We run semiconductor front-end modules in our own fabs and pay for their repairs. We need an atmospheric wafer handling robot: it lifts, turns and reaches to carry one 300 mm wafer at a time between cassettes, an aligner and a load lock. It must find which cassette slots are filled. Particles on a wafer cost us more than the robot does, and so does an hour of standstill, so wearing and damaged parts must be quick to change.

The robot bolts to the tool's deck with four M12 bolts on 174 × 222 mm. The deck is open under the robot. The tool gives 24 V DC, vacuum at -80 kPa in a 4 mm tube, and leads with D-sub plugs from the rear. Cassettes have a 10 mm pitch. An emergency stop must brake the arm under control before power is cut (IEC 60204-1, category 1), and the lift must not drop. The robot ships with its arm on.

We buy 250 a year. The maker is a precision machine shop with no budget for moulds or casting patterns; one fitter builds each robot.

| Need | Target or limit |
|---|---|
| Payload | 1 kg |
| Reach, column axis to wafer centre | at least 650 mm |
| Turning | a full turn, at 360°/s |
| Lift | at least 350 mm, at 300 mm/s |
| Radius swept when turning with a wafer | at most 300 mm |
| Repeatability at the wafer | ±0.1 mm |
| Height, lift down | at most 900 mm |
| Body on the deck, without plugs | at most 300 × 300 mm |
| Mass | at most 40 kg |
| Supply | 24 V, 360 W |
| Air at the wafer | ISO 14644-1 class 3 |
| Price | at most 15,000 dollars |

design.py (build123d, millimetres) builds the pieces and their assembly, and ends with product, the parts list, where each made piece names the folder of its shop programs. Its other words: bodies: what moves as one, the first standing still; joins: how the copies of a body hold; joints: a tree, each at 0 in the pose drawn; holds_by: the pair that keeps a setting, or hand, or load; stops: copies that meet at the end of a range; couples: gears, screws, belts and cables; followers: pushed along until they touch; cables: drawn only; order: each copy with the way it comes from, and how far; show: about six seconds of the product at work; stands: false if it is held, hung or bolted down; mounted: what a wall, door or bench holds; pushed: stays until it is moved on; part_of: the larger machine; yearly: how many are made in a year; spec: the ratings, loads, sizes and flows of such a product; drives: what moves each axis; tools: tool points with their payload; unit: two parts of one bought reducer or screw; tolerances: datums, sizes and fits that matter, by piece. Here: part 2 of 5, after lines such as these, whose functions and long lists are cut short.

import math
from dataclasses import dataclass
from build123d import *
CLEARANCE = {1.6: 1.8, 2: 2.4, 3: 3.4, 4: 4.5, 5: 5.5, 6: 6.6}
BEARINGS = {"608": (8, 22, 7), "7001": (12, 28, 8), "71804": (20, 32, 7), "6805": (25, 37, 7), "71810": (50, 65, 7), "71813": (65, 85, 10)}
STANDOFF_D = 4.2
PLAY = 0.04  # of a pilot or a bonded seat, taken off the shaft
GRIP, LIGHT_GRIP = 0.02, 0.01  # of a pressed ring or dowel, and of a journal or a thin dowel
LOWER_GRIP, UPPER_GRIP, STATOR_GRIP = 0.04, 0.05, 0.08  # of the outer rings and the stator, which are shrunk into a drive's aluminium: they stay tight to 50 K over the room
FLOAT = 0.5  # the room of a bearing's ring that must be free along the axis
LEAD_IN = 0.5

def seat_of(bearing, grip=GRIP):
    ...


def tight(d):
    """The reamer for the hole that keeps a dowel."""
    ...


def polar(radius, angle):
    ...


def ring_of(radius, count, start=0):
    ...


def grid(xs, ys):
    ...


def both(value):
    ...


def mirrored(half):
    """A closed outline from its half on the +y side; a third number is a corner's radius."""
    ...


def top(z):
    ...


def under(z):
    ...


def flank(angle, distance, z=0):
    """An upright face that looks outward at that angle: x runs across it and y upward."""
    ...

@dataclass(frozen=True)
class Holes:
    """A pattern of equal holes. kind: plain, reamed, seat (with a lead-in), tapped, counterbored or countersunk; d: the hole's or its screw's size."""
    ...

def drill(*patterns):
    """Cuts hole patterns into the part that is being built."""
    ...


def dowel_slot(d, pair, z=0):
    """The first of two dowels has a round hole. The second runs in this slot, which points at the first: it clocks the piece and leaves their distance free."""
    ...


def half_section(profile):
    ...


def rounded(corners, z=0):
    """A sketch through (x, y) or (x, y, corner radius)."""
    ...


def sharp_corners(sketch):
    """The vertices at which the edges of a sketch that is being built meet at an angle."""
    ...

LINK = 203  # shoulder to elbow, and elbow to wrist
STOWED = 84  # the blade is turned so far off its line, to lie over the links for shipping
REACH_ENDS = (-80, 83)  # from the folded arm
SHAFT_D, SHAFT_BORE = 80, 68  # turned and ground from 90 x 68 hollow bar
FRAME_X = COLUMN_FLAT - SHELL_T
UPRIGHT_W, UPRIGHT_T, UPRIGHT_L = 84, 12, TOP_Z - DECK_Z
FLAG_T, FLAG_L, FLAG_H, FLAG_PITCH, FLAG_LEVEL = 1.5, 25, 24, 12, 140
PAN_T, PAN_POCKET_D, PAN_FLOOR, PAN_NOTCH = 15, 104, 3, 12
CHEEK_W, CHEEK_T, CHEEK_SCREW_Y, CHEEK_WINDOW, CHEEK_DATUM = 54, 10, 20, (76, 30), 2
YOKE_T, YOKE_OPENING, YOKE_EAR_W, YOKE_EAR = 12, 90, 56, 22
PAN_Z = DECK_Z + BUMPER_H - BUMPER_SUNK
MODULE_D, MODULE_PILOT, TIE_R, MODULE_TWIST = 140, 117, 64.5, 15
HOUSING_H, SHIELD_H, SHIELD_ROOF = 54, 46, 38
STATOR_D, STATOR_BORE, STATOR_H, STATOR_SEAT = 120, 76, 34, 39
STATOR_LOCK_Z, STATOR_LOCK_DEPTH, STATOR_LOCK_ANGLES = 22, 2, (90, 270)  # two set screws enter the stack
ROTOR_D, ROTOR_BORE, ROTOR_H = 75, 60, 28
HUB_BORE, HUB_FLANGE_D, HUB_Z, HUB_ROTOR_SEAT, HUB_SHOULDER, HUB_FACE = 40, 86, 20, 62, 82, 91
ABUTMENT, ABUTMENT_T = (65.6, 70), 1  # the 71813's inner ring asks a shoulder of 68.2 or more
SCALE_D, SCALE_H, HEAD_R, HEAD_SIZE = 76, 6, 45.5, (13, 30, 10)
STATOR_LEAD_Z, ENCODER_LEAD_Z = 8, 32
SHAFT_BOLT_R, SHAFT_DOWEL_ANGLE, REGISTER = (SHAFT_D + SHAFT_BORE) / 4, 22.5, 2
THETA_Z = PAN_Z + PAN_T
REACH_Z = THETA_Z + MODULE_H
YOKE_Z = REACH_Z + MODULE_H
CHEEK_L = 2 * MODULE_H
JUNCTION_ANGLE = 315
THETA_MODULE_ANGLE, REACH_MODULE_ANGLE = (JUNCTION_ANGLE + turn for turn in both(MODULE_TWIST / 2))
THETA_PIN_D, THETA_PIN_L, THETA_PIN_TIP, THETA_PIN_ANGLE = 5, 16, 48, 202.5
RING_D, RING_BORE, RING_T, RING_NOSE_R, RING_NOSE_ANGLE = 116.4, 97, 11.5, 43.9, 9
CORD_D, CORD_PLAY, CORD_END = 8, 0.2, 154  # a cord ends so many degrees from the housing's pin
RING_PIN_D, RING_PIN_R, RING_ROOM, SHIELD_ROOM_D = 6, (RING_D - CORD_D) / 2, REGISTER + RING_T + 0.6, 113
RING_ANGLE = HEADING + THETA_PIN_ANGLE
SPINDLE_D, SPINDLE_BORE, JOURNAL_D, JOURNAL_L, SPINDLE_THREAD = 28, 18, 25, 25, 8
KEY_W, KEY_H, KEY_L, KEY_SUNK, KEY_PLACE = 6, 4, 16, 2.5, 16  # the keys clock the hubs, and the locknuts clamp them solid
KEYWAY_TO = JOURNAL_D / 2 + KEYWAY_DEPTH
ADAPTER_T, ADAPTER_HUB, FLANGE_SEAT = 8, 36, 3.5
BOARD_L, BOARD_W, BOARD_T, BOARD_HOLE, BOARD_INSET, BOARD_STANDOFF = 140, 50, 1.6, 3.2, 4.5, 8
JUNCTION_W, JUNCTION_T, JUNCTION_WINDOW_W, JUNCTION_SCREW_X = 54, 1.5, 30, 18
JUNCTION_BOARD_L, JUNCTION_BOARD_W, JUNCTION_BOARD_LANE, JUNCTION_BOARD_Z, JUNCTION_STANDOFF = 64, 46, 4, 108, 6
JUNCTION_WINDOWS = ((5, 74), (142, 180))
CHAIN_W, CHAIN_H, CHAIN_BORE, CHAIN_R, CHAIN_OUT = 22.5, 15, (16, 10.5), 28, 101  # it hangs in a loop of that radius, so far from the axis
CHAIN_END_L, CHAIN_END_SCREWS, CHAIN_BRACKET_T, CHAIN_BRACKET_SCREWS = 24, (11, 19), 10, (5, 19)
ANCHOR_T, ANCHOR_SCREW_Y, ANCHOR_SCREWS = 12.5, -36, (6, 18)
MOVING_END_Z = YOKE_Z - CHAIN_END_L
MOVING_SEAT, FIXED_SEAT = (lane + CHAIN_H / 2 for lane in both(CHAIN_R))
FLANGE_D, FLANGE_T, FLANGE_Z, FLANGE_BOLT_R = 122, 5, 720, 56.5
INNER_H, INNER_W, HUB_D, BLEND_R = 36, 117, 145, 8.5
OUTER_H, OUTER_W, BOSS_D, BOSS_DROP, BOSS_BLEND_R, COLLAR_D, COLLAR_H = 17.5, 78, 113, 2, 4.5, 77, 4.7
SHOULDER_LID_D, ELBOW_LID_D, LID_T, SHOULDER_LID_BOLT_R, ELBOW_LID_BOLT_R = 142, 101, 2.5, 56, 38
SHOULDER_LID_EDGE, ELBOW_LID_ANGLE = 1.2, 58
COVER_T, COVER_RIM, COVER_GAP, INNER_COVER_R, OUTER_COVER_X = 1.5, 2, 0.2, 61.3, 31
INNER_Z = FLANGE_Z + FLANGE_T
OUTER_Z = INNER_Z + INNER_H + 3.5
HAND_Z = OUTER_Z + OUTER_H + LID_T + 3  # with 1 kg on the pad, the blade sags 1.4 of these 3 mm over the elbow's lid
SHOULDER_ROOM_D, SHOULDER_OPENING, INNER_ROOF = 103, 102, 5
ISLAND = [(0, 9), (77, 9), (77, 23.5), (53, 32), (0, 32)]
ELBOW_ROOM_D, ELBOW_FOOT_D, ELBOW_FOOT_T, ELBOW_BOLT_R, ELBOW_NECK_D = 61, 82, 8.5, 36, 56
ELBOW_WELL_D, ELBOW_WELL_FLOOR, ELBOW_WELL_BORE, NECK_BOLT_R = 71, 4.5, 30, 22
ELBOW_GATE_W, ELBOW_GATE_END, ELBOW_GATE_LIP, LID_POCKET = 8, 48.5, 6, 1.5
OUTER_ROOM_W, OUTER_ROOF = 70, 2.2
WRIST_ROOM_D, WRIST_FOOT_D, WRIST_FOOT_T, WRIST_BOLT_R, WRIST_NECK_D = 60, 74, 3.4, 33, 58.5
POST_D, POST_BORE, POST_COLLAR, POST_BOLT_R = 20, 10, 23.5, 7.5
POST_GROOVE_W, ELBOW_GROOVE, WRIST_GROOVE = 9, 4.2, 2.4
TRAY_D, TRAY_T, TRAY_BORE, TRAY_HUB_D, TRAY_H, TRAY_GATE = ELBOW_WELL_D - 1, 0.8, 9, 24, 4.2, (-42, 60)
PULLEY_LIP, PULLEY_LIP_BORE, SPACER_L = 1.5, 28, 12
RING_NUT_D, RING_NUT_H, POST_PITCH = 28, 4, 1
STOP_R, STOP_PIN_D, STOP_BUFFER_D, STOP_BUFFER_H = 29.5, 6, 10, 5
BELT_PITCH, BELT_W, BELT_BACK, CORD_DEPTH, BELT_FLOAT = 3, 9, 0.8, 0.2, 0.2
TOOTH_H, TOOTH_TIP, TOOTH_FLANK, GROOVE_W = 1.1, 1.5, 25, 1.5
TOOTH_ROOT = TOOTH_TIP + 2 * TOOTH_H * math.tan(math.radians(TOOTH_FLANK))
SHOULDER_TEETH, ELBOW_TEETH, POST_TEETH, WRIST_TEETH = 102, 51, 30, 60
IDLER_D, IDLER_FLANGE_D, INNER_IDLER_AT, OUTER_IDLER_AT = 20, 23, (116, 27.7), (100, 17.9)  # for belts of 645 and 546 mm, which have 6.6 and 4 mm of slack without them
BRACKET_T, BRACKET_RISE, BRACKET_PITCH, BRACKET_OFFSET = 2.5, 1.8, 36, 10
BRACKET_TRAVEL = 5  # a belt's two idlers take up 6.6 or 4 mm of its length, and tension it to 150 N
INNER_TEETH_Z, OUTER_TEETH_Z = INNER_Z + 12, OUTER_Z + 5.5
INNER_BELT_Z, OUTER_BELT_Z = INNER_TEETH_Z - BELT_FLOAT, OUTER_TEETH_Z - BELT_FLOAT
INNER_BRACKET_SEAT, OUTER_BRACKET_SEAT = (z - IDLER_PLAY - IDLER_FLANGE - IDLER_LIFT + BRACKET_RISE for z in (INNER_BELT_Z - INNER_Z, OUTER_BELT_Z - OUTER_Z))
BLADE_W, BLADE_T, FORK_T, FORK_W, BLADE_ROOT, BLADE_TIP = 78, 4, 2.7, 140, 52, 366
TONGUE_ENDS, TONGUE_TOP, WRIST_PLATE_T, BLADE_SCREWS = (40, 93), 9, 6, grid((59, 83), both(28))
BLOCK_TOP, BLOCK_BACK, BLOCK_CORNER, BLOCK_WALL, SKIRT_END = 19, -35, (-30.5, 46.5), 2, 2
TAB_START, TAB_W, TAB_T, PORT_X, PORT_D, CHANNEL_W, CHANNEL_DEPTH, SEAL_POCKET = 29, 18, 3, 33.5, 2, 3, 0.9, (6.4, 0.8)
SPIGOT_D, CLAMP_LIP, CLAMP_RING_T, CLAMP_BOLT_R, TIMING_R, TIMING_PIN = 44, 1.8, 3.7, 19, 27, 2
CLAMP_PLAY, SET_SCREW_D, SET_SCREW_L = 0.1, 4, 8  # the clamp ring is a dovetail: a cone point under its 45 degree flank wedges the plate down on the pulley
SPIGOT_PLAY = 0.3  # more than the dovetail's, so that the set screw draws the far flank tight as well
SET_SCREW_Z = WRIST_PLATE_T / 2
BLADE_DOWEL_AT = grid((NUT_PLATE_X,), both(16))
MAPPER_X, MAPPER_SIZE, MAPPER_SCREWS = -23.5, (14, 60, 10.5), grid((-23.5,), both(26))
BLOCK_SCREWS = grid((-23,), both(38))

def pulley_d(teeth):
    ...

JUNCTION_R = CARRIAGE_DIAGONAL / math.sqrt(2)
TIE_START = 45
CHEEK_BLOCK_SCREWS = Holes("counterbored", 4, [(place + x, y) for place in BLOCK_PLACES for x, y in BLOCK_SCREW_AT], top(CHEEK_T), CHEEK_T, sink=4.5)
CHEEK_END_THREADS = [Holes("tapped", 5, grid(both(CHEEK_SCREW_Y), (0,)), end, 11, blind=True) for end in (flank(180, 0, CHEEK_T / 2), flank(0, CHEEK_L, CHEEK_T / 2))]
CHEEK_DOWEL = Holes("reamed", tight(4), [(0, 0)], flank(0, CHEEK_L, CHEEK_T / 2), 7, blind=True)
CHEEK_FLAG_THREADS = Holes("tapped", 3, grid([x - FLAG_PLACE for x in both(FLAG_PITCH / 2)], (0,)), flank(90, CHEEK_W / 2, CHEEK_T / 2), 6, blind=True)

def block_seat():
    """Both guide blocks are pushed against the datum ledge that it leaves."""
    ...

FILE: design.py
def make_cheek():
    with BuildPart() as part:
        with BuildSketch(top(-CHEEK_DATUM)), Locations((CHEEK_L / 2, 0)):
            Rectangle(CHEEK_L, CHEEK_W)
            RectangleRounded(*CHEEK_WINDOW, 10, mode=Mode.SUBTRACT)
        extrude(amount=CHEEK_DATUM + CHEEK_T)
        extrude(block_seat(), -CHEEK_DATUM, mode=Mode.SUBTRACT)
        drill(CHEEK_BLOCK_SCREWS, *CHEEK_END_THREADS, CHEEK_DOWEL, CHEEK_FLAG_THREADS)
    return part.part


FLAG_SCREWS = Holes("plain", CLEARANCE[3], grid((0,), both(FLAG_PITCH / 2)), top(FLAG_T), FLAG_T)


def make_limit_flag():
    with BuildPart() as part:
        with BuildSketch(), Locations((CHEEK_T / 2 - FLAG_L / 2, 0)):
            RectangleRounded(FLAG_L, FLAG_H, 2)
        extrude(amount=FLAG_T)
        drill(FLAG_SCREWS)
    return part.part


JUNCTION_H = YOKE_Z + YOKE_T - PAN_Z
JUNCTION_BOARD_SCREW_AT = grid(both(JUNCTION_BOARD_L / 2 - BOARD_INSET), both(JUNCTION_BOARD_W / 2 - BOARD_INSET))
JUNCTION_SCREWS = Holes("plain", CLEARANCE[3], grid(both(JUNCTION_SCREW_X), (PAN_T - 5, JUNCTION_H - YOKE_T / 2)), top(JUNCTION_T), JUNCTION_T)
JUNCTION_STANDOFFS = Holes("plain", STANDOFF_D, [(JUNCTION_BOARD_LANE + x, JUNCTION_BOARD_Z + y) for y, x in JUNCTION_BOARD_SCREW_AT], top(JUNCTION_T), JUNCTION_T)
JUNCTION_BRACKET_SCREWS = Holes("plain", CLEARANCE[3], grid((MOVING_SEAT + CHAIN_BRACKET_T / 2,), [MOVING_END_Z - PAN_Z + z for z in CHAIN_BRACKET_SCREWS]), under(0), JUNCTION_T)


def make_junction_plate():
    with BuildPart() as part:
        with BuildSketch():
            RectangleRounded(JUNCTION_W, JUNCTION_H, 2, align=(Align.CENTER, Align.MIN))
            for low, high in JUNCTION_WINDOWS:
                with Locations((0, (low + high) / 2)):
                    RectangleRounded(JUNCTION_WINDOW_W, high - low, 4, mode=Mode.SUBTRACT)
        extrude(amount=JUNCTION_T)
        drill(JUNCTION_SCREWS, JUNCTION_STANDOFFS, JUNCTION_BRACKET_SCREWS)
    return part.part


CHAIN_REACH = CHAIN_OUT - JUNCTION_R - JUNCTION_T  # from the junction plate to the chain's middle
CHAIN_BRACKET_L = CHAIN_REACH + CHAIN_W / 2
CHAIN_BRACKET_THREADS = Holes("tapped", 3, grid((CHAIN_REACH,), CHAIN_END_SCREWS), top(CHAIN_BRACKET_T), CHAIN_BRACKET_T)
CHAIN_BRACKET_FOOT = Holes("tapped", 3, [(-y, 0) for y in CHAIN_BRACKET_SCREWS], flank(180, 0, CHAIN_BRACKET_T / 2), 8, blind=True)


def make_chain_bracket():
    """It stands on the junction plate and carries the chain's moving end."""
    with BuildPart() as part:
        Box(CHAIN_BRACKET_L, CHAIN_END_L, CHAIN_BRACKET_T, align=(Align.MIN, Align.MIN, Align.MIN))
        drill(CHAIN_BRACKET_THREADS, CHAIN_BRACKET_FOOT)
    return part.part


ANCHOR_X = FRAME_X - UPRIGHT_T
ANCHOR_CHAIN_THREADS = Holes("tapped", 3, grid((CHAIN_OUT,), CHAIN_END_SCREWS), flank(JUNCTION_ANGLE - 90, -FIXED_SEAT), 6.5, blind=True)
ANCHOR_THREADS = Holes("tapped", 4, grid((ANCHOR_SCREW_Y,), ANCHOR_SCREWS), flank(0, ANCHOR_X), ANCHOR_T)


def anchor_outline():
    """A wedge with a blunt tip: it lies on the right upright, and its slope carries the chain's fixed end."""
    seat, back, inner, tip = FIXED_SEAT * math.sqrt(2), ANCHOR_SCREW_Y + 5, ANCHOR_X - ANCHOR_T, 1.5
    return rounded([(ANCHOR_X, back), (ANCHOR_X, seat - ANCHOR_X + 2 * tip), (ANCHOR_X - tip, seat - ANCHOR_X + tip), (inner, seat - inner), (inner, back, 2)])


def make_chain_anchor():
    with BuildPart() as part:
        extrude(anchor_outline(), CHAIN_END_L)
        drill(ANCHOR_CHAIN_THREADS, ANCHOR_THREADS)
    return part.part


# ---------------------------------------------------------------- Direct drives and shafts

STATOR_SEAT_D = STATOR_D - STATOR_GRIP
HOUSING_TOP = HOUSING_H + REGISTER
HOUSING_SEAT = HOUSING_TOP - BEARINGS["71813"][2]
HOUSING_PROFILE = [
    (STATOR_SEAT_D, 0, LEAD_IN), (MODULE_D, 0, LEAD_IN), (MODULE_D, HOUSING_H, LEAD_IN), (MODULE_PILOT - PLAY, HOUSING_H), (MODULE_PILOT - PLAY, HOUSING_TOP, LEAD_IN),
    (seat_of("71813", UPPER_GRIP), HOUSING_TOP, LEAD_IN), (seat_of("71813", UPPER_GRIP), HOUSING_SEAT), (80, HOUSING_SEAT), (80, HOUSING_SEAT - 3),
    (STATOR_D - 4, HOUSING_SEAT - 3), (STATOR_D - 4, STATOR_SEAT), (STATOR_SEAT_D, STATOR_SEAT),
]
HOUSING_TIES = Holes("plain", CLEARANCE[5], ring_of(TIE_R, 4, TIE_START), top(HOUSING_H), HOUSING_H)
HOUSING_PIN = Holes("reamed", tight(RING_PIN_D), [polar(RING_PIN_R, RING_ANGLE - THETA_MODULE_ANGLE)], top(HOUSING_TOP), 10, blind=True)
HOUSING_LOCKS = [Holes("tapped", 4, [(0, STATOR_LOCK_Z)], flank(angle, MODULE_D / 2), (MODULE_D - STATOR_D) / 2 + 0.2) for angle in STATOR_LOCK_ANGLES]
HOUSING_LEAD_WAY = Holes("plain", 7, [(0, STATOR_LEAD_Z)], flank(0, MODULE_D / 2), 11)


def make_motor_housing():
    with BuildPart() as part:
        revolve(half_section(HOUSING_PROFILE), Axis.Z)
        drill(HOUSING_TIES, HOUSING_PIN, *HOUSING_LOCKS, HOUSING_LEAD_WAY)
    return part.part


SHIELD_TOP = SHIELD_H + 3
SHIELD_SEAT = SHIELD_ROOF + BEARINGS["71810"][2]
SHIELD_PROFILE = [
    (MODULE_PILOT, 0, LEAD_IN), (MODULE_D, 0, LEAD_IN), (MODULE_D, SHIELD_H, LEAD_IN), (STATOR_SEAT_D - PLAY, SHIELD_H), (STATOR_SEAT_D - PLAY, SHIELD_TOP, LEAD_IN),
    (61, SHIELD_TOP, LEAD_IN), (61, SHIELD_SEAT), (seat_of("71810", LOWER_GRIP), SHIELD_SEAT), (seat_of("71810", LOWER_GRIP), SHIELD_ROOF, LEAD_IN),
    (SHIELD_ROOM_D, SHIELD_ROOF), (SHIELD_ROOM_D, RING_ROOM), (MODULE_PILOT, RING_ROOM),
]
HEAD_SCREW_AT = grid((HEAD_R,), both(11))
SHIELD_TIES = Holes("counterbored", 5, ring_of(TIE_R, 4, TIE_START), under(0), SHIELD_H, sink=10)
SHIELD_THREADS = Holes("tapped", 5, ring_of(TIE_R, 4, TIE_START - MODULE_TWIST), under(0), 12, blind=True)
SHIELD_HEAD_THREADS = Holes("tapped", 3, HEAD_SCREW_AT, top(SHIELD_TOP), SHIELD_TOP - SHIELD_ROOF)
SHIELD_LEAD_WAY = Holes("plain", 8, [(0, ENCODER_LEAD_Z)], flank(0, MODULE_D / 2), 17)


def make_end_shield():
    with BuildPart() as part:
        revolve(half_section(SHIELD_PROFILE), Axis.Z)
        drill(SHIELD_TIES, SHIELD_THREADS, SHIELD_HEAD_THREADS, SHIELD_LEAD_WAY)
    return part.part


SHAFT_BOLT_AT, SHAFT_DOWEL_AT = ring_of(SHAFT_BOLT_R, 8), [polar(SHAFT_BOLT_R, SHAFT_DOWEL_ANGLE)]
HUB_THREAD_L, HUB_FLANGE_Z = 14, HUB_SHOULDER + ABUTMENT_T
# The locknut clamps encoder ring, lower inner ring, preload spacer and rotor solid against the hub's shoulder.
HUB_ROTOR_Z, HUB_JOURNAL = HUB_ROTOR_SEAT - ROTOR_H, BEARINGS["71813"][0] + LIGHT_GRIP
HUB_KEY = flank(0, ROTOR_BORE / 2 - KEY_SUNK, HUB_ROTOR_Z + ROTOR_H / 2)
HUB_PROFILE = [
    (HUB_BORE, 0, LEAD_IN), (BEARINGS["71810"][0], 0, 1), (BEARINGS["71810"][0], HUB_ROTOR_Z + FLOAT),
    (ROTOR_BORE - PLAY, HUB_ROTOR_Z + FLOAT, LEAD_IN), (ROTOR_BORE - PLAY, HUB_ROTOR_SEAT), (HUB_JOURNAL, HUB_ROTOR_SEAT, LEAD_IN),
    (HUB_JOURNAL, HUB_FLANGE_Z), (HUB_FLANGE_D, HUB_FLANGE_Z, LEAD_IN),
    (HUB_FLANGE_D, HUB_FACE + REGISTER, LEAD_IN), (SHAFT_D, HUB_FACE + REGISTER, LEAD_IN), (SHAFT_D, HUB_FACE), (HUB_BORE, HUB_FACE, LEAD_IN),
]
HUB_SCREWS = Holes("countersunk", 3, SHAFT_BOLT_AT, under(HUB_FLANGE_Z), HUB_FACE - HUB_FLANGE_Z)
HUB_DOWEL = Holes("reamed", tight(3), SHAFT_DOWEL_AT, top(HUB_FACE), 5, blind=True)
HUB_PIN = Holes("reamed", tight(THETA_PIN_D), [(0, (HUB_FLANGE_Z + HUB_FACE) / 2)], flank(THETA_PIN_ANGLE, HUB_FLANGE_D / 2), HUB_FLANGE_D / 2 + THETA_PIN_L - THETA_PIN_TIP, blind=True)


def rotor_keyseat():
    with BuildSketch(HUB_KEY) as seat:
        SlotOverall(KEY_L, KEY_W, rotation=90)
    return seat.sketch


def make_rotor_hub():
    with BuildPart() as part:
        revolve(half_section(HUB_PROFILE), Axis.Z)
        extrude(rotor_keyseat(), KEY_H, mode=Mode.SUBTRACT)
        drill(HUB_SCREWS, HUB_DOWEL, HUB_PIN)
    return part.part


def make_abutment_ring():
    """Ground flat, it is the upper bearing's shoulder under the hub's flange, and bridges the heads of the shaft's screws."""
    with BuildPart() as part:
        with BuildSketch():
            Circle(ABUTMENT[1] / 2)
            Circle(ABUTMENT[0] / 2, mode=Mode.SUBTRACT)
        extrude(amount=ABUTMENT_T)
    return part.part


PRELOAD_L = HUB_Z + HUB_ROTOR_Z - SHIELD_SEAT


def preload_profile(length):
    bore, nose, rim = BEARINGS["71810"][0] + 0.1, 54, 68
    return [(bore, 0, 0.3), (nose, 0, 0.3), (nose, 5), (rim, 5, 0.3), (rim, length, 0.3), (bore, length, 0.3)]

def make_preload_spacer():
    """Ground to each drive's measured stack, it gives the two angular-contact bearings 400 N of preload, back to back."""
    with BuildPart() as part:
        revolve(half_section(preload_profile(PRELOAD_L)), Axis.Z)
    return part.part


CHANNEL_H = CORD_D + 2 * CORD_PLAY


def ring_bore():
    """It leaves a nose toward -x, whose flanks are parallel to the theta pin."""
    with BuildSketch() as nose:
        Polygon((0, 0), polar(RING_D, 180 - RING_NOSE_ANGLE), polar(RING_D, 180 + RING_NOSE_ANGLE), align=None)
        Circle(RING_NOSE_R, mode=Mode.SUBTRACT)
    with BuildSketch() as bore:
        Circle(RING_BORE / 2)
        add(nose.sketch, mode=Mode.SUBTRACT)
        for angle in both(RING_NOSE_ANGLE):
            SlotCenterPoint(polar(RING_NOSE_R, 180 + angle), polar(RING_BORE / 2, 180 + angle), THETA_PIN_D)
    return bore.sketch


def cord_channel():
    """The housing's pin runs in it toward +x, and a cord lies on either side."""
    with BuildSketch() as channel:
        Circle(RING_D / 2 + CORD_D)
        Circle(RING_PIN_R - CORD_D / 2 - CORD_PLAY, mode=Mode.SUBTRACT)
        Polygon((0, 0), polar(RING_D, CORD_END), polar(RING_D, -CORD_END), align=None, mode=Mode.SUBTRACT)
        fillet(sharp_corners(channel), 1.6)
    return channel.sketch


def make_stop_ring():
    with BuildPart() as part:
        Cylinder(RING_D / 2, RING_T, align=(Align.CENTER, Align.CENTER, Align.MIN))
        extrude(ring_bore(), RING_T, mode=Mode.SUBTRACT)
        extrude(cord_channel(), CHANNEL_H, mode=Mode.SUBTRACT)
    return part.part


SHAFT_Z = REACH_Z + HUB_Z + HUB_FACE
SHAFT_L = FLANGE_Z + REGISTER - SHAFT_Z
SHAFT_PROFILE = [(SHAFT_BORE, 0), (SHAFT_D - PLAY, 0, 0.3), (SHAFT_D - PLAY, SHAFT_L, 0.3), (SHAFT_BORE, SHAFT_L)]
SHAFT_THREADS = [Holes("tapped", 3, SHAFT_BOLT_AT, end, 9, blind=True) for end in (under(0), top(SHAFT_L))]
SHAFT_DOWELS = [Holes("reamed", 3, SHAFT_DOWEL_AT, end, 6, blind=True) for end in (under(0), top(SHAFT_L))]


def make_outer_shaft():
    with BuildPart() as part:
        revolve(half_section(SHAFT_PROFILE), Axis.Z)
        drill(*SHAFT_THREADS, *SHAFT_DOWELS)
    return part.part


ADAPTER_Z = THETA_Z + HUB_Z + HUB_FACE
SPINDLE_END, SPINDLE_THREAD_RUN = JOURNAL_L + SPINDLE_THREAD, SPINDLE_THREAD + 1
SPINDLE_Z = ADAPTER_Z - SPINDLE_THREAD
SPINDLE_L = FLANGE_Z + FLANGE_SEAT + SPINDLE_END - SPINDLE_Z
SPINDLE_KEYS = (SPINDLE_END - KEY_PLACE, SPINDLE_L - SPINDLE_END + KEY_PLACE)
SPINDLE_PROFILE = [
    (SPINDLE_BORE, 0, LEAD_IN), (JOURNAL_D, 0, 1), (JOURNAL_D, SPINDLE_END), (SPINDLE_D, SPINDLE_END),
    (SPINDLE_D, SPINDLE_L - SPINDLE_END), (JOURNAL_D, SPINDLE_L - SPINDLE_END), (JOURNAL_D, SPINDLE_L, 1), (SPINDLE_BORE, SPINDLE_L, LEAD_IN),
]


def keyseats():
    with BuildSketch(flank(0, JOURNAL_D / 2 - KEY_SUNK)) as seats, Locations(*grid((0,), SPINDLE_KEYS)):
        SlotOverall(KEY_L, KEY_W, rotation=90)
    return seats.sketch


def make_inner_shaft():
    with BuildPart() as part:
        revolve(half_section(SPINDLE_PROFILE), Axis.Z)
        extrude(keyseats(), KEY_H, mode=Mode.SUBTRACT)
    return part.part


def keyway(to=KEYWAY_TO):
    with BuildSketch() as sketch:
        Rectangle(to, KEY_W, align=(Align.MIN, Align.CENTER))
    return sketch.sketch


ADAPTER_PROFILE = [(JOURNAL_D + PLAY / 2, 0, LEAD_IN), (SHAFT_D - PLAY, 0, LEAD_IN), (SHAFT_D - PLAY, ADAPTER_T, LEAD_IN), (ADAPTER_HUB, ADAPTER_T), (ADAPTER_HUB, JOURNAL_L, LEAD_IN), (JOURNAL_D + PLAY / 2, JOURNAL_L, LEAD_IN)]
ADAPTER_THREADS = Holes("tapped", 3, SHAFT_BOLT_AT, under(0), ADAPTER_T)
ADAPTER_DOWEL = Holes("reamed", 3, SHAFT_DOWEL_AT, under(0), ADAPTER_T)


def make_shaft_flange():
    with BuildPart() as part:
        revolve(half_section(ADAPTER_PROFILE), Axis.Z)
        extrude(keyway(), JOURNAL_L, mode=Mode.SUBTRACT)
        drill(ADAPTER_THREADS, ADAPTER_DOWEL)
    return part.part


FLANGE_DECK = FLANGE_T + REGISTER
FLANGE_TOP = FLANGE_SEAT + BEARINGS["6805"][2]
FLANGE_PROFILE = [
    (BEARINGS["6805"][1], REGISTER), (SHAFT_D, REGISTER), (SHAFT_D, 0, LEAD_IN), (FLANGE_D, 0, LEAD_IN), (FLANGE_D, FLANGE_T),
    (SHOULDER_ROOM_D - PLAY, FLANGE_T), (SHOULDER_ROOM_D - PLAY, FLANGE_DECK, LEAD_IN), (46, FLANGE_DECK), (46, FLANGE_TOP, LEAD_IN),
    (BEARINGS["6805"][1], FLANGE_TOP, LEAD_IN),  # H7: the outer ring slides, for each shaft is located by its own drive
]
LINK_BOLT_AT, LINK_DOWEL_AT = ring_of(FLANGE_BOLT_R, 6, 30), [polar(FLANGE_BOLT_R, 165)]
STOP_HALF = math.degrees(2 * math.asin((STOP_PIN_D + STOP_BUFFER_D) / 4 / STOP_R))
FLANGE_SCREWS = Holes("plain", CLEARANCE[3], SHAFT_BOLT_AT, top(FLANGE_DECK), FLANGE_DECK - REGISTER)
FLANGE_SHAFT_DOWEL = Holes("reamed", tight(3), SHAFT_DOWEL_AT, top(FLANGE_DECK), FLANGE_DECK - REGISTER)
FLANGE_THREADS = Holes("tapped", 4, LINK_BOLT_AT, top(FLANGE_T), FLANGE_T)
FLANGE_LINK_DOWEL = Holes("reamed", tight(3), LINK_DOWEL_AT, top(FLANGE_T), FLANGE_T)
FLANGE_STOPS = Holes("reamed", tight(STOP_PIN_D), [polar(STOP_R, 90 - REACH_ENDS[0] + STOP_HALF), polar(STOP_R, 90 - REACH_ENDS[1] - STOP_HALF)], top(FLANGE_DECK), FLANGE_DECK - REGISTER)


def make_shoulder_flange():
    with BuildPart() as part:
        revolve(half_section(FLANGE_PROFILE), Axis.Z)
        drill(FLANGE_SCREWS, FLANGE_SHAFT_DOWEL, FLANGE_THREADS, FLANGE_LINK_DOWEL, FLANGE_STOPS)
    return part.part


# ---------------------------------------------------------------- Arm

POST_SCREW_ANGLES = (60, 160, 200, 300)
BRACKET_SCREW_AT = grid(both(BRACKET_PITCH / 2), (BRACKET_OFFSET,))


def shifted(points, by):
    return [(x + by[0], y + by[1]) for x, y in points]


def bracket_screws(idler):
    return [(x, side * y) for side in (1, -1) for x, y in shifted(BRACKET_SCREW_AT, idler)]


def link_outline(hub_d, width, blend, z=0):
    with BuildSketch(top(z)) as outline:
        Circle(hub_d / 2)
        with Locations((LINK / 2, 0)):
            SlotCenterToCenter(LINK, width)
        fillet(sharp_corners(outline), blend)
    return outline.sketch


def bracket_seats(idler):
    """Two lugs on each side wall, to which an idler's bracket is screwed."""
    with BuildSketch() as lugs, Locations(*[(x, y + math.copysign(10, y)) for x, y in bracket_screws(idler)]):
        SlotCenterToCenter(20, 9, rotation=90)
    return lugs.sketch


def inner_cover_outline(gap):
    with BuildSketch() as outline:
        with Locations((LINK, 0)):
            Circle(INNER_W / 2 - COVER_RIM - gap)
        Rectangle(LINK, INNER_W - 2 * (COVER_RIM + gap), align=(Align.MIN, Align.CENTER))
        Circle(INNER_COVER_R + gap, mode=Mode.SUBTRACT)
        fillet(sharp_corners(outline), 2.2 - gap)
    return outline.sketch


def inner_room():
    """The belt's room: it leaves two islands at the shoulder and one at the elbow for screws."""
    side, end = SHOULDER_ROOM_D / 2, ELBOW_ROOM_D / 2
    with BuildSketch() as islands:
        Polygon(*ISLAND, align=None)
        mirror(about=Plane.XZ)
        with Locations((LINK - 23, 0)):
            Rectangle(46, 32)
        Circle(side, mode=Mode.SUBTRACT)
        with Locations((LINK, 0)):
            Circle(end, mode=Mode.SUBTRACT)
        fillet(islands.vertices(), 2)
    with BuildSketch() as room:
        add(rounded(mirrored([(0, side), (148, side, 8), (158, 36, 8), (LINK, end)])))
        Circle(side)
        with Locations((LINK, 0)):
            Circle(end)
        add(islands.sketch, mode=Mode.SUBTRACT)
        add(bracket_seats(INNER_IDLER_AT), mode=Mode.SUBTRACT)
        fillet([v for v in sharp_corners(room) if v.X < LINK - 5], 4.5)
    return room.sketch


INNER_COVER_SCREW_AT = [*grid((72,), both(22)), *grid((160,), both(43))]
ELBOW_FOOT_SCREW_AT, ELBOW_FOOT_COVER_AT = [polar(ELBOW_BOLT_R, a) for a in POST_SCREW_ANGLES], grid((29,), both(20))
SHOULDER_LID_SCREW_AT = ring_of(SHOULDER_LID_BOLT_R, 3, 60)
INNER_BOLTS = Holes("counterbored", 4, LINK_BOLT_AT, top(INNER_H), INNER_H, sink=5.5)
INNER_DOWEL = Holes("reamed", 3, LINK_DOWEL_AT, under(0), 6, blind=True)
INNER_RIGGING_HOLE = Holes("plain", 2.5, [polar(66, 150)], under(0), 6, blind=True)
INNER_LID_THREADS = Holes("tapped", 2, SHOULDER_LID_SCREW_AT, top(INNER_H), INNER_ROOF + 1, blind=True)
INNER_COVER_THREADS = Holes("tapped", 2, INNER_COVER_SCREW_AT, under(COVER_T), 5, blind=True)
INNER_POST_THREADS = Holes("tapped", 3, shifted(ELBOW_FOOT_SCREW_AT, (LINK, 0)), under(COVER_T + ELBOW_FOOT_T), 9, blind=True)
INNER_BRACKET_THREADS = Holes("tapped", 3, bracket_screws(INNER_IDLER_AT), under(INNER_BRACKET_SEAT), 7, blind=True)
NECK_GAP = 0.75


def bracket_recess(idler, wall):
    """Lowers the lugs to the seats of the idlers' brackets."""
    with BuildSketch() as recess, Locations((idler[0], wall)):
        RectangleRounded(BRACKET_PITCH + 26, 22, 4.5, align=(Align.CENTER, Align.MAX))
        mirror(about=Plane.XZ)
    return recess.sketch


def post_recess(foot_d):
    """The seat of a post's foot; it also lowers the island beside it."""
    with BuildSketch() as recess, Locations((LINK, 0)):
        Circle(foot_d / 2)
        RectangleRounded(foot_d / 2 + 10, foot_d / 2, 4.5, align=(Align.MAX, Align.CENTER))
    return recess.sketch


def make_inner_link():
    with BuildPart() as part:
        extrude(link_outline(HUB_D, INNER_W, BLEND_R), INNER_H)
        chamfer(part.faces().sort_by(Axis.Z)[-1].edges(), LEAD_IN)
        extrude(inner_cover_outline(0), COVER_T, mode=Mode.SUBTRACT)
        extrude(inner_room(), INNER_H - INNER_ROOF, mode=Mode.SUBTRACT)
        extrude(bracket_recess(INNER_IDLER_AT, SHOULDER_ROOM_D / 2), INNER_BRACKET_SEAT, mode=Mode.SUBTRACT)
        extrude(post_recess(ELBOW_FOOT_D), COVER_T + ELBOW_FOOT_T, mode=Mode.SUBTRACT)
        Hole(SHOULDER_OPENING / 2)
        with Locations((LINK, 0)):
            Hole(ELBOW_NECK_D / 2 + NECK_GAP)
        drill(INNER_BOLTS, INNER_DOWEL, INNER_RIGGING_HOLE, INNER_LID_THREADS, INNER_COVER_THREADS, INNER_POST_THREADS, INNER_BRACKET_THREADS)
    return part.part


def outer_cover_outline(gap, z=0):
    half = OUTER_W / 2 - COVER_RIM - gap
    with BuildSketch(top(z)) as outline:
        add(rounded(mirrored([(OUTER_COVER_X + gap, half, 6.5 - gap), (LINK, half)])))
        with Locations((LINK, 0)):
            Circle(half)
    return outline.sketch


OUTER_COVER_SCREW_AT = grid((58, 136, 165), both(30.5))  # clear of the belt and the idlers' brackets


def outer_room():
    """The belt's room, with lugs for the cover and an island at the wrist for the post's screws."""
    side, end = OUTER_ROOM_W / 2, WRIST_ROOM_D / 2
    with BuildSketch() as island:
        with Locations((LINK - 20.5, 0)):
            Rectangle(41, 32)
        with Locations((LINK, 0)):
            Circle(end, mode=Mode.SUBTRACT)
        fillet(island.vertices(), 2)
    with BuildSketch() as room:
        add(rounded(mirrored([(OUTER_COVER_X + 1, side, 6.5), (LINK - 28, side, 8), (LINK - 14, end, 8), (LINK, end)])))
        with Locations((LINK, 0)):
            Circle(end)
        add(island.sketch, mode=Mode.SUBTRACT)
        add(bracket_seats(OUTER_IDLER_AT), mode=Mode.SUBTRACT)
        with Locations(*[(x, y + math.copysign(4, y)) for x, y in OUTER_COVER_SCREW_AT]):
            SlotCenterToCenter(8, 7, rotation=90, mode=Mode.SUBTRACT)
        fillet(sharp_corners(room), 4.2)
    return room.sketch


ELBOW_LID_SCREW_AT = ring_of(ELBOW_LID_BOLT_R, 2, ELBOW_LID_ANGLE)
NECK_SCREW_AT, NECK_DOWEL_AT = ring_of(NECK_BOLT_R, 6, 30), [polar(NECK_BOLT_R, 180)]
WRIST_FOOT_SCREW_AT, WRIST_FOOT_COVER_AT = [polar(WRIST_BOLT_R, a) for a in POST_SCREW_ANGLES], grid((22,), both(14))
OUTER_NECK_SEAT = Holes("seat", ELBOW_NECK_D + PLAY, [(0, 0)], under(-BOSS_DROP), BOSS_DROP, blind=True)
OUTER_NECK_SCREWS = Holes("countersunk", 3, NECK_SCREW_AT, top(ELBOW_WELL_FLOOR), ELBOW_WELL_FLOOR)
OUTER_NECK_DOWEL = Holes("reamed", 3, NECK_DOWEL_AT, under(0), ELBOW_WELL_FLOOR)
OUTER_LID_THREADS = Holes("tapped", 2, ELBOW_LID_SCREW_AT, top(OUTER_H), 5, blind=True)
OUTER_COVER_THREADS = Holes("tapped", 2, OUTER_COVER_SCREW_AT, under(COVER_T), 5, blind=True)
OUTER_POST_THREADS = Holes("tapped", 3, shifted(WRIST_FOOT_SCREW_AT, (LINK, 0)), under(COVER_T + WRIST_FOOT_T), 10, blind=True)
OUTER_BRACKET_THREADS = Holes("tapped", 3, bracket_screws(OUTER_IDLER_AT), under(OUTER_BRACKET_SEAT), 6.5, blind=True)


def elbow_well(gates=1):
    """The walled room of the leads' coil. They leave it by a gate, and dive between the belt's two runs."""
    with BuildSketch() as well:
        Circle(ELBOW_WELL_D / 2)
        with PolarLocations(ELBOW_GATE_END / 2, gates):
            SlotOverall(ELBOW_GATE_END, ELBOW_GATE_W)
        fillet(sharp_corners(well), ELBOW_GATE_LIP)
    return well.sketch


def make_outer_link():
    with BuildPart() as part:
        extrude(link_outline(BOSS_D, OUTER_W, BOSS_BLEND_R), OUTER_H)
        with BuildSketch():
            Circle(BOSS_D / 2)
        extrude(amount=-BOSS_DROP)
        with BuildSketch(top(OUTER_H)), Locations((LINK, 0)):
            Circle(COLLAR_D / 2)
        extrude(amount=COLLAR_H)
        extrude(outer_cover_outline(0, -BOSS_DROP), BOSS_DROP + COVER_T, mode=Mode.SUBTRACT)
        extrude(outer_room(), OUTER_H - OUTER_ROOF, mode=Mode.SUBTRACT)
        extrude(bracket_recess(OUTER_IDLER_AT, OUTER_ROOM_W / 2), OUTER_BRACKET_SEAT, mode=Mode.SUBTRACT)
        extrude(post_recess(WRIST_FOOT_D), COVER_T + WRIST_FOOT_T, mode=Mode.SUBTRACT)
        extrude(Pos(0, 0, ELBOW_WELL_FLOOR) * elbow_well(), OUTER_H, mode=Mode.SUBTRACT)
        Hole(ELBOW_WELL_BORE / 2)
        with Locations((LINK, 0)):
            Hole(WRIST_NECK_D / 2 + NECK_GAP)
        drill(OUTER_NECK_SEAT, OUTER_NECK_SCREWS, OUTER_NECK_DOWEL, OUTER_LID_THREADS, OUTER_COVER_THREADS, OUTER_POST_THREADS, OUTER_BRACKET_THREADS)
    return part.part


INNER_COVER_SCREWS = Holes("countersunk", 2, INNER_COVER_SCREW_AT + shifted(ELBOW_FOOT_COVER_AT, (LINK, 0)), under(0), COVER_T)
OUTER_COVER_SCREWS = Holes("countersunk", 2, OUTER_COVER_SCREW_AT + shifted(WRIST_FOOT_COVER_AT, (LINK, 0)), under(0), COVER_T)


def make_inner_cover():
    with BuildPart() as part:
        extrude(inner_cover_outline(COVER_GAP), COVER_T)
        drill(INNER_COVER_SCREWS)
    return part.part


def make_outer_cover():
    with BuildPart() as part:
        extrude(outer_cover_outline(COVER_GAP), COVER_T)
        drill(OUTER_COVER_SCREWS)
    return part.part


SHOULDER_LID_PROFILE = [(0, 0), (SHOULDER_LID_D, 0), (SHOULDER_LID_D, LID_T, SHOULDER_LID_EDGE), (0, LID_T)]
ELBOW_LID_PROFILE = [(0, 0), (ELBOW_LID_D, 0), (ELBOW_LID_D, LID_T, LEAD_IN), (0, LID_T)]
SHOULDER_LID_SCREWS = Holes("countersunk", 2, SHOULDER_LID_SCREW_AT, top(LID_T), LID_T)
SHOULDER_LID_HOLES = Holes("plain", 2, grid((0,), both(9)), top(LID_T), LID_T)
ELBOW_LID_SCREWS = Holes("countersunk", 2, ELBOW_LID_SCREW_AT, top(LID_T), LID_T)


def make_shoulder_lid():
    with BuildPart() as part:
        revolve(half_section(SHOULDER_LID_PROFILE), Axis.Z)
        drill(SHOULDER_LID_SCREWS, SHOULDER_LID_HOLES)
    return part.part


def make_elbow_lid():
    """Its pocket is the top of the coil's room, and fits either way round."""
    with BuildPart() as part:
        revolve(half_section(ELBOW_LID_PROFILE), Axis.Z)
        extrude(elbow_well(gates=2), LID_POCKET, mode=Mode.SUBTRACT)
        drill(ELBOW_LID_SCREWS)
    return part.part


def groove_r(teeth):
    """The centre of a belt groove's round bottom, from which its flanks run along the tooth's."""
    flank_angle = math.radians(TOOTH_FLANK)
    tip = math.sqrt((pulley_d(teeth) / 2) ** 2 - (TOOTH_ROOT / 2) ** 2) - TOOTH_H
    return tip + (GROOVE_W / math.cos(flank_angle) - TOOTH_TIP) / 2 / math.tan(flank_angle)


def belt_grooves(teeth, z):
    with BuildSketch() as groove:
        with BuildLine():
            bottom = CenterArc((0, 0), GROOVE_W / 2, 90 + TOOTH_FLANK, 180 - 2 * TOOTH_FLANK)
            Polyline(bottom @ 1, bottom @ 1 + (bottom % 1) * 1.6, bottom @ 0 - (bottom % 0) * 1.6, bottom @ 0)
        make_face()
    with BuildSketch(top(z)) as grooves, PolarLocations(groove_r(teeth), teeth):
        add(groove.sketch)
    return grooves.sketch


SHOULDER_PULLEY_Z = FLANGE_Z + FLANGE_TOP
SHOULDER_FACE_Z = INNER_BELT_Z - BELT_FLOAT - SHOULDER_PULLEY_Z
SHOULDER_HUB_H = JOURNAL_L - BEARINGS["6805"][2]
SHOULDER_LIP_Z, SHOULDER_RIM = SHOULDER_FACE_Z - PULLEY_LIP, SHOULDER_FACE_Z + BELT_W
SHOULDER_PULLEY_PROFILE = [
    (JOURNAL_D + PLAY / 2, 0, 0.3), (28.5, 0), (28.5, 1), (ADAPTER_HUB, 1, LEAD_IN), (ADAPTER_HUB, SHOULDER_LIP_Z), (99, SHOULDER_LIP_Z, 0.3), (99, SHOULDER_FACE_Z),
    (pulley_d(SHOULDER_TEETH), SHOULDER_FACE_Z), (pulley_d(SHOULDER_TEETH), SHOULDER_RIM, 1), (ADAPTER_HUB, SHOULDER_RIM), (ADAPTER_HUB, SHOULDER_HUB_H, LEAD_IN),
    (JOURNAL_D + PLAY / 2, SHOULDER_HUB_H, LEAD_IN),
]
SHOULDER_PULLEY_STOP = Holes("reamed", tight(STOP_PIN_D), [(STOP_R, 0)], under(SHOULDER_LIP_Z), SHOULDER_RIM - SHOULDER_LIP_Z)


def make_shoulder_pulley():
    """Its lip is below and its top edge is a lead-in, so the slack belt drops onto it in full view."""
    with BuildPart() as part:
        revolve(half_section(SHOULDER_PULLEY_PROFILE), Axis.Z)
        extrude(belt_grooves(SHOULDER_TEETH, SHOULDER_FACE_Z), BELT_W, mode=Mode.SUBTRACT)
        extrude(keyway(), SHOULDER_HUB_H, mode=Mode.SUBTRACT)
        drill(SHOULDER_PULLEY_STOP)
    return part.part


ARM_BEARING = BEARINGS["71804"]
ELBOW_PULLEY_H = PULLEY_LIP + 2 * ARM_BEARING[2] + SPACER_L
ELBOW_PULLEY_PROFILE = [
    (PULLEY_LIP_BORE, 0), (pulley_d(ELBOW_TEETH), 0, 0.3), (pulley_d(ELBOW_TEETH), BELT_W), (ELBOW_NECK_D, BELT_W, 0.3), (ELBOW_NECK_D, ELBOW_PULLEY_H, LEAD_IN),
    (seat_of("71804"), ELBOW_PULLEY_H, LEAD_IN), (seat_of("71804"), PULLEY_LIP), (PULLEY_LIP_BORE, PULLEY_LIP),
]
ELBOW_PULLEY_THREADS = Holes("tapped", 3, NECK_SCREW_AT, top(ELBOW_PULLEY_H), 8.5, blind=True)
ELBOW_PULLEY_DOWEL = Holes("reamed", tight(3), NECK_DOWEL_AT, top(ELBOW_PULLEY_H), 5, blind=True)


def make_elbow_pulley():
    with BuildPart() as part:
        revolve(half_section(ELBOW_PULLEY_PROFILE), Axis.Z)
        extrude(belt_grooves(ELBOW_TEETH, 0), BELT_W, mode=Mode.SUBTRACT)
        drill(ELBOW_PULLEY_THREADS, ELBOW_PULLEY_DOWEL)
    return part.part


POST_PULLEY_PROFILE = [(POST_BORE, 0, 0.3), (pulley_d(POST_TEETH), 0, 0.3), (pulley_d(POST_TEETH), BELT_W, 0.3), (POST_BORE, BELT_W, 0.3)]
POST_BOLT_AT, POST_DOWEL_AT = [polar(POST_BOLT_R, a) for a in (115, 205, 295)], [polar(POST_BOLT_R, a) for a in (25, 160)]
POST_PULLEY_SCREWS = Holes("plain", CLEARANCE[2], POST_BOLT_AT, top(BELT_W), BELT_W)
POST_PULLEY_DOWELS = Holes("reamed", 2, POST_DOWEL_AT, under(0), BELT_W)


def make_post_pulley():
    with BuildPart() as part:
        revolve(half_section(POST_PULLEY_PROFILE), Axis.Z)
        extrude(belt_grooves(POST_TEETH, 0), BELT_W, mode=Mode.SUBTRACT)
        drill(POST_PULLEY_SCREWS, POST_PULLEY_DOWELS)
    return part.part


TRAY_SCREWS = Holes("countersunk", 2, POST_BOLT_AT, top(TRAY_H), TRAY_H)


def tray_hub():
    """The leads come up its bore, leave by its gate and wind round it."""
    with BuildSketch() as hub:
        Circle(TRAY_HUB_D / 2)
        Circle(TRAY_BORE / 2, mode=Mode.SUBTRACT)
        Polygon((0, 0), *[polar(TRAY_D, angle) for angle in TRAY_GATE], align=None, mode=Mode.SUBTRACT)
        fillet(sharp_corners(hub), 1.5)
    return hub.sketch


def make_coil_tray():
    """It is the floor of the coil's room, above the belt, and clamps the post pulley."""
    with BuildPart() as part:
        with BuildSketch():
            Circle(TRAY_D / 2)
            Circle(TRAY_BORE / 2, mode=Mode.SUBTRACT)
        extrude(amount=TRAY_T)
        extrude(tray_hub(), TRAY_H)
        drill(TRAY_SCREWS)
    return part.part


WRIST_SHOULDER = HAND_Z - OUTER_TEETH_Z
WRIST_PULLEY_H = WRIST_SHOULDER + CLAMP_LIP
WRIST_LIP, WRIST_LIP_BORE = WRIST_PULLEY_H - 1.3, RING_NUT_D + 2 * NECK_GAP  # the hand's weight rests on the bearings by this lip
WRIST_PULLEY_PROFILE = [
    (seat_of("71804"), 0, LEAD_IN), (pulley_d(WRIST_TEETH), 0, 0.3), (pulley_d(WRIST_TEETH), BELT_W), (WRIST_NECK_D, BELT_W), (WRIST_NECK_D, WRIST_SHOULDER, 0.3),
    (SPIGOT_D - SPIGOT_PLAY, WRIST_SHOULDER), (SPIGOT_D - SPIGOT_PLAY, WRIST_PULLEY_H, 0.3), (WRIST_LIP_BORE, WRIST_PULLEY_H), (WRIST_LIP_BORE, WRIST_LIP), (seat_of("71804"), WRIST_LIP),
]
CLAMP_SCREW_AT, TIMING_ANGLE = ring_of(CLAMP_BOLT_R, 4, 45), 60
WRIST_PULLEY_THREADS = Holes("tapped", 3, CLAMP_SCREW_AT, top(WRIST_PULLEY_H), 9.5, blind=True)
WRIST_PULLEY_PIN = Holes("reamed", tight(TIMING_PIN), [polar(TIMING_R, TIMING_ANGLE)], top(WRIST_SHOULDER), 4.2, blind=True)


def make_wrist_pulley():
    with BuildPart() as part:
        revolve(half_section(WRIST_PULLEY_PROFILE), Axis.Z)
        extrude(belt_grooves(WRIST_TEETH, 0), BELT_W, mode=Mode.SUBTRACT)
        drill(WRIST_PULLEY_THREADS, WRIST_PULLEY_PIN)
    return part.part


ELBOW_POST_Z, WRIST_POST_Z = INNER_Z + COVER_T, OUTER_Z + COVER_T
ELBOW_POST_SEAT = INNER_TEETH_Z + PULLEY_LIP - ELBOW_POST_Z
ELBOW_POST_NUT = INNER_TEETH_Z + ELBOW_PULLEY_H - ELBOW_POST_Z
ELBOW_POST_H = OUTER_TEETH_Z - ELBOW_POST_Z
WRIST_POST_NUT = OUTER_TEETH_Z + WRIST_LIP - WRIST_POST_Z
WRIST_POST_SEAT = WRIST_POST_NUT - 2 * ARM_BEARING[2]
WRIST_POST_H = WRIST_POST_NUT + RING_NUT_H + 0.5
ELBOW_POST_PROFILE = [
    (POST_BORE, 0, 2), (ELBOW_FOOT_D - PLAY, 0, LEAD_IN), (ELBOW_FOOT_D - PLAY, ELBOW_FOOT_T, LEAD_IN), (POST_COLLAR, ELBOW_FOOT_T), (POST_COLLAR, ELBOW_POST_SEAT),
    (POST_D, ELBOW_POST_SEAT), (POST_D, ELBOW_POST_H, 0.7), (POST_BORE, ELBOW_POST_H, 0.3),
]
WRIST_POST_PROFILE = [
    (POST_BORE, 0, 1), (WRIST_FOOT_D - PLAY, 0, LEAD_IN), (WRIST_FOOT_D - PLAY, WRIST_FOOT_T, LEAD_IN), (POST_COLLAR, WRIST_FOOT_T), (POST_COLLAR, WRIST_POST_SEAT),
    (POST_D, WRIST_POST_SEAT), (POST_D, WRIST_POST_H, 0.7), (POST_BORE, WRIST_POST_H, 1),
]
ELBOW_POST_SCREWS = Holes("countersunk", 3, ELBOW_FOOT_SCREW_AT, under(0), ELBOW_FOOT_T)
ELBOW_POST_THREADS = Holes("tapped", 2, ELBOW_FOOT_COVER_AT, under(0), 5, blind=True)
ELBOW_POST_PULLEY_THREADS = Holes("tapped", 2, POST_BOLT_AT, top(ELBOW_POST_H), 7.5, blind=True)
ELBOW_POST_DOWELS = Holes("reamed", tight(2), POST_DOWEL_AT, top(ELBOW_POST_H), 4.5, blind=True)
WRIST_POST_SCREWS = Holes("countersunk", 3, WRIST_FOOT_SCREW_AT, under(0), WRIST_FOOT_T)
WRIST_POST_THREADS = Holes("tapped", 2, WRIST_FOOT_COVER_AT, under(0), WRIST_FOOT_T)


def cable_groove(foot_d):
    """Leads the tube and the mapper's cable under a pulley into its post."""
    with BuildSketch() as groove, Locations((-foot_d / 4, 0)):
        SlotCenterToCenter(foot_d / 2, POST_GROOVE_W)
    return groove.sketch


def make_elbow_post():
    with BuildPart() as part:
        revolve(half_section(ELBOW_POST_PROFILE), Axis.Z)
        extrude(cable_groove(ELBOW_FOOT_D), ELBOW_GROOVE, mode=Mode.SUBTRACT)
        drill(ELBOW_POST_SCREWS, ELBOW_POST_THREADS, ELBOW_POST_PULLEY_THREADS, ELBOW_POST_DOWELS)
    return part.part


def make_wrist_post():
    with BuildPart() as part:
        revolve(half_section(WRIST_POST_PROFILE), Axis.Z)
        extrude(cable_groove(WRIST_FOOT_D), WRIST_GROOVE, mode=Mode.SUBTRACT)
        drill(WRIST_POST_SCREWS, WRIST_POST_THREADS)
    return part.part


def sleeve(bore, outside, length, edge=0.3):
    return [(bore, 0, edge), (outside, 0, edge), (outside, length, edge), (bore, length, edge)]

# The arm's bearings are matched back-to-back pairs: the ring nut closes the gap ground on their inner rings, so the elbow's two spacers are ground to one length.
INNER_SPACER, OUTER_SPACER = (POST_D + 0.1, POST_COLLAR), (PULLEY_LIP_BORE, ARM_BEARING[1] - 0.1)


def make_inner_spacer():
    with BuildPart() as part:
        revolve(half_section(sleeve(*INNER_SPACER, SPACER_L)), Axis.Z)
    return part.part


def make_outer_spacer():
    with BuildPart() as part:
        revolve(half_section(sleeve(*OUTER_SPACER, SPACER_L)), Axis.Z)
    return part.part


RING_NUT_PROFILE = [(POST_D, 0), (POST_COLLAR, 0), (POST_COLLAR, 0.5), (RING_NUT_D, 0.5, 0.3), (RING_NUT_D, RING_NUT_H, 0.3), (POST_D, RING_NUT_H)]
RING_NUT_NOTCH = (3, 12.5)  # for a pin spanner: width, and radius of its floor


def make_ring_nut():
    with BuildPart() as part:
        revolve(half_section(RING_NUT_PROFILE), Axis.Z)
        with BuildSketch(), PolarLocations(RING_NUT_NOTCH[1] + RING_NUT_NOTCH[0], 4):
            SlotOverall(2 * RING_NUT_NOTCH[0], RING_NUT_NOTCH[0])
        extrude(amount=RING_NUT_H, mode=Mode.SUBTRACT)
    return part.part


BRACKET_THREAD = Holes("tapped", 3, [(0, 0)], top(BRACKET_T), BRACKET_T)
BRACKET_BED, BRACKET_WEB = IDLER_FLANGE_D + 2, 2


def bracket_outline():
    """Its slots open toward the link's wall, so it comes off with its screws only slackened."""
    end, reach = BRACKET_PITCH / 2 + 5, BRACKET_TRAVEL / 2
    right = [(5, -5, 4), (end, BRACKET_OFFSET - reach - 3.3, 2), (end, BRACKET_OFFSET + reach + 2, 2)]
    with BuildSketch() as outline:
        add(rounded(right + [(-x, *rest) for x, *rest in reversed(right)]))
        with Locations(*shifted(BRACKET_SCREW_AT, (0, reach))):
            SlotCenterToCenter(2 * BRACKET_TRAVEL, CLEARANCE[3], rotation=90, mode=Mode.SUBTRACT)
    return outline.sketch


def idler_bed():
    with BuildSketch(top(BRACKET_T)) as bed:
        Rectangle(BRACKET_BED, BRACKET_PITCH + 20)
    return bed.sketch


def bracket_reliefs():
    """They raise the ears, so that the screws' heads lie within the bracket's height."""
    with BuildSketch() as reliefs, Locations(*grid(both(BRACKET_BED + BRACKET_WEB), (0,))):
        Rectangle(BRACKET_BED, BRACKET_PITCH + 20)
    return reliefs.sketch


def make_idler_bracket():
    with BuildPart() as part:
        extrude(bracket_outline(), BRACKET_T + BRACKET_RISE)
        extrude(idler_bed(), BRACKET_RISE, mode=Mode.SUBTRACT)
        extrude(bracket_reliefs(), BRACKET_RISE, mode=Mode.SUBTRACT)
        drill(BRACKET_THREAD)
    return part.part


# ---------------------------------------------------------------- Wrist and blade


def block_outline(inset, z=0):
    """The D of the wrist cover: round in front, flaring to a gently bowed back."""
    radius, corner = BLADE_W / 2, Vector(*BLOCK_CORNER)
    touch = polar(radius, math.degrees(math.atan2(corner.Y, corner.X) - math.acos(radius / corner.length)))
    with BuildSketch(top(z)) as outline:
        with BuildLine():
            ThreePointArc((touch[0], -touch[1]), (radius, 0), touch)
            Line(touch, corner)
            ThreePointArc(corner, (BLOCK_BACK, 0), (corner.X, -corner.Y))
            Line((corner.X, -corner.Y), (touch[0], -touch[1]))
        make_face()
        fillet(sharp_corners(outline), 5.5)
        if inset:
            offset(amount=-inset)
    return outline.sketch


WRIST_PLATE_BLADE_SCREWS = Holes("countersunk", 3, BLADE_SCREWS, top(TONGUE_TOP), TONGUE_TOP - BLADE_T)
WRIST_PLATE_COVER_SCREWS = Holes("countersunk", 3, BLOCK_SCREWS, under(0), WRIST_PLATE_T)
WRIST_PLATE_MAPPER_THREADS = Holes("tapped", 3, MAPPER_SCREWS, top(WRIST_PLATE_T), WRIST_PLATE_T)
WRIST_PLATE_PORT = Holes("tapped", 3, [(PORT_X, 0)], top(WRIST_PLATE_T), WRIST_PLATE_T - TAB_T)
WRIST_PLATE_DOWEL = Holes("reamed", 3, BLADE_DOWEL_AT[:1], under(BLADE_T), 3.2, blind=True)
WRIST_PLATE_SET_THREAD = Holes("tapped", SET_SCREW_D, [(0, SET_SCREW_Z)], flank(180, -BLOCK_BACK - BLOCK_WALL - COVER_GAP), -BLOCK_BACK - BLOCK_WALL - SPIGOT_D / 2)
TIMING_SLOT_W, TIMING_SLOT_H = 2.6, 2


def blade_seat():
    half, root = TAB_W / 2 + COVER_GAP, BLADE_ROOT - COVER_GAP
    return rounded(mirrored([(TAB_START - COVER_GAP, half, 3.5), (root, half, 3.4), (root, BLADE_W / 2 + 8), (TONGUE_ENDS[1] + 8, BLADE_W / 2 + 8)]))


def root_seat():
    with BuildSketch() as seat, Locations((BLADE_ROOT - COVER_GAP, 0)):
        Rectangle(BLADE_W, BLADE_W + 20, align=(Align.MIN, Align.CENTER))
    return seat.sketch


def timing_slot():
    spare = math.degrees((TIMING_SLOT_W - TIMING_PIN) / 2 / TIMING_R)
    with BuildSketch() as slot:
        SlotArc(Edge.make_circle(TIMING_R, start_angle=TIMING_ANGLE + spare, end_angle=TIMING_ANGLE + STOWED - spare), TIMING_SLOT_W)
    return slot.sketch


def wrist_plate_outline():
    with BuildSketch() as outline:
        add(block_outline(BLOCK_WALL + COVER_GAP))
        with Locations((SKIRT_END, 0)):
            Rectangle(TONGUE_ENDS[1] - SKIRT_END, BLADE_W, align=(Align.MIN, Align.CENTER))
        fillet([v for v in sharp_corners(outline) if v.X < SKIRT_END + 1 and abs(v.Y) < BLADE_W / 2 - 0.1], 1.3)  # the corners take the cutter's radius
    return outline.sketch


def make_wrist_plate():
    with BuildPart() as part:
        extrude(wrist_plate_outline(), TONGUE_TOP)
        with Locations((TONGUE_ENDS[0], 0, WRIST_PLATE_T)):
            Box(2 * BLADE_W, 2 * BLADE_W, TONGUE_TOP, align=(Align.MAX, Align.CENTER, Align.MIN), mode=Mode.SUBTRACT)
        extrude(blade_seat(), TAB_T, mode=Mode.SUBTRACT)
        extrude(root_seat(), BLADE_T, mode=Mode.SUBTRACT)
        Hole(SPIGOT_D / 2)
        with Locations((0, 0, CLAMP_LIP)):
            Cone(SPIGOT_D / 2, SPIGOT_D / 2 + WRIST_PLATE_T - CLAMP_LIP, WRIST_PLATE_T - CLAMP_LIP, align=(Align.CENTER, Align.CENTER, Align.MIN), mode=Mode.SUBTRACT)
        extrude(timing_slot(), TIMING_SLOT_H, mode=Mode.SUBTRACT)
        extrude(dowel_slot(WRIST_PLATE_DOWEL.d, BLADE_DOWEL_AT, BLADE_T), WRIST_PLATE_DOWEL.depth, mode=Mode.SUBTRACT)
        drill(WRIST_PLATE_BLADE_SCREWS, WRIST_PLATE_DOWEL, WRIST_PLATE_COVER_SCREWS, WRIST_PLATE_MAPPER_THREADS, WRIST_PLATE_PORT, WRIST_PLATE_SET_THREAD)
    return part.part


CLAMP_RING_SCREWS = Holes("countersunk", 3, CLAMP_SCREW_AT, top(CLAMP_RING_T), CLAMP_RING_T)
CLAMP_FOOT_D, CLAMP_FLANK = SPIGOT_D - 2 * CLAMP_PLAY, CLAMP_RING_T - 0.5
CLAMP_RING_PROFILE = [(WRIST_LIP_BORE, 0), (CLAMP_FOOT_D, 0), (CLAMP_FOOT_D + 2 * CLAMP_FLANK, CLAMP_FLANK), (CLAMP_FOOT_D + 2 * CLAMP_FLANK, CLAMP_RING_T), (WRIST_LIP_BORE, CLAMP_RING_T)]
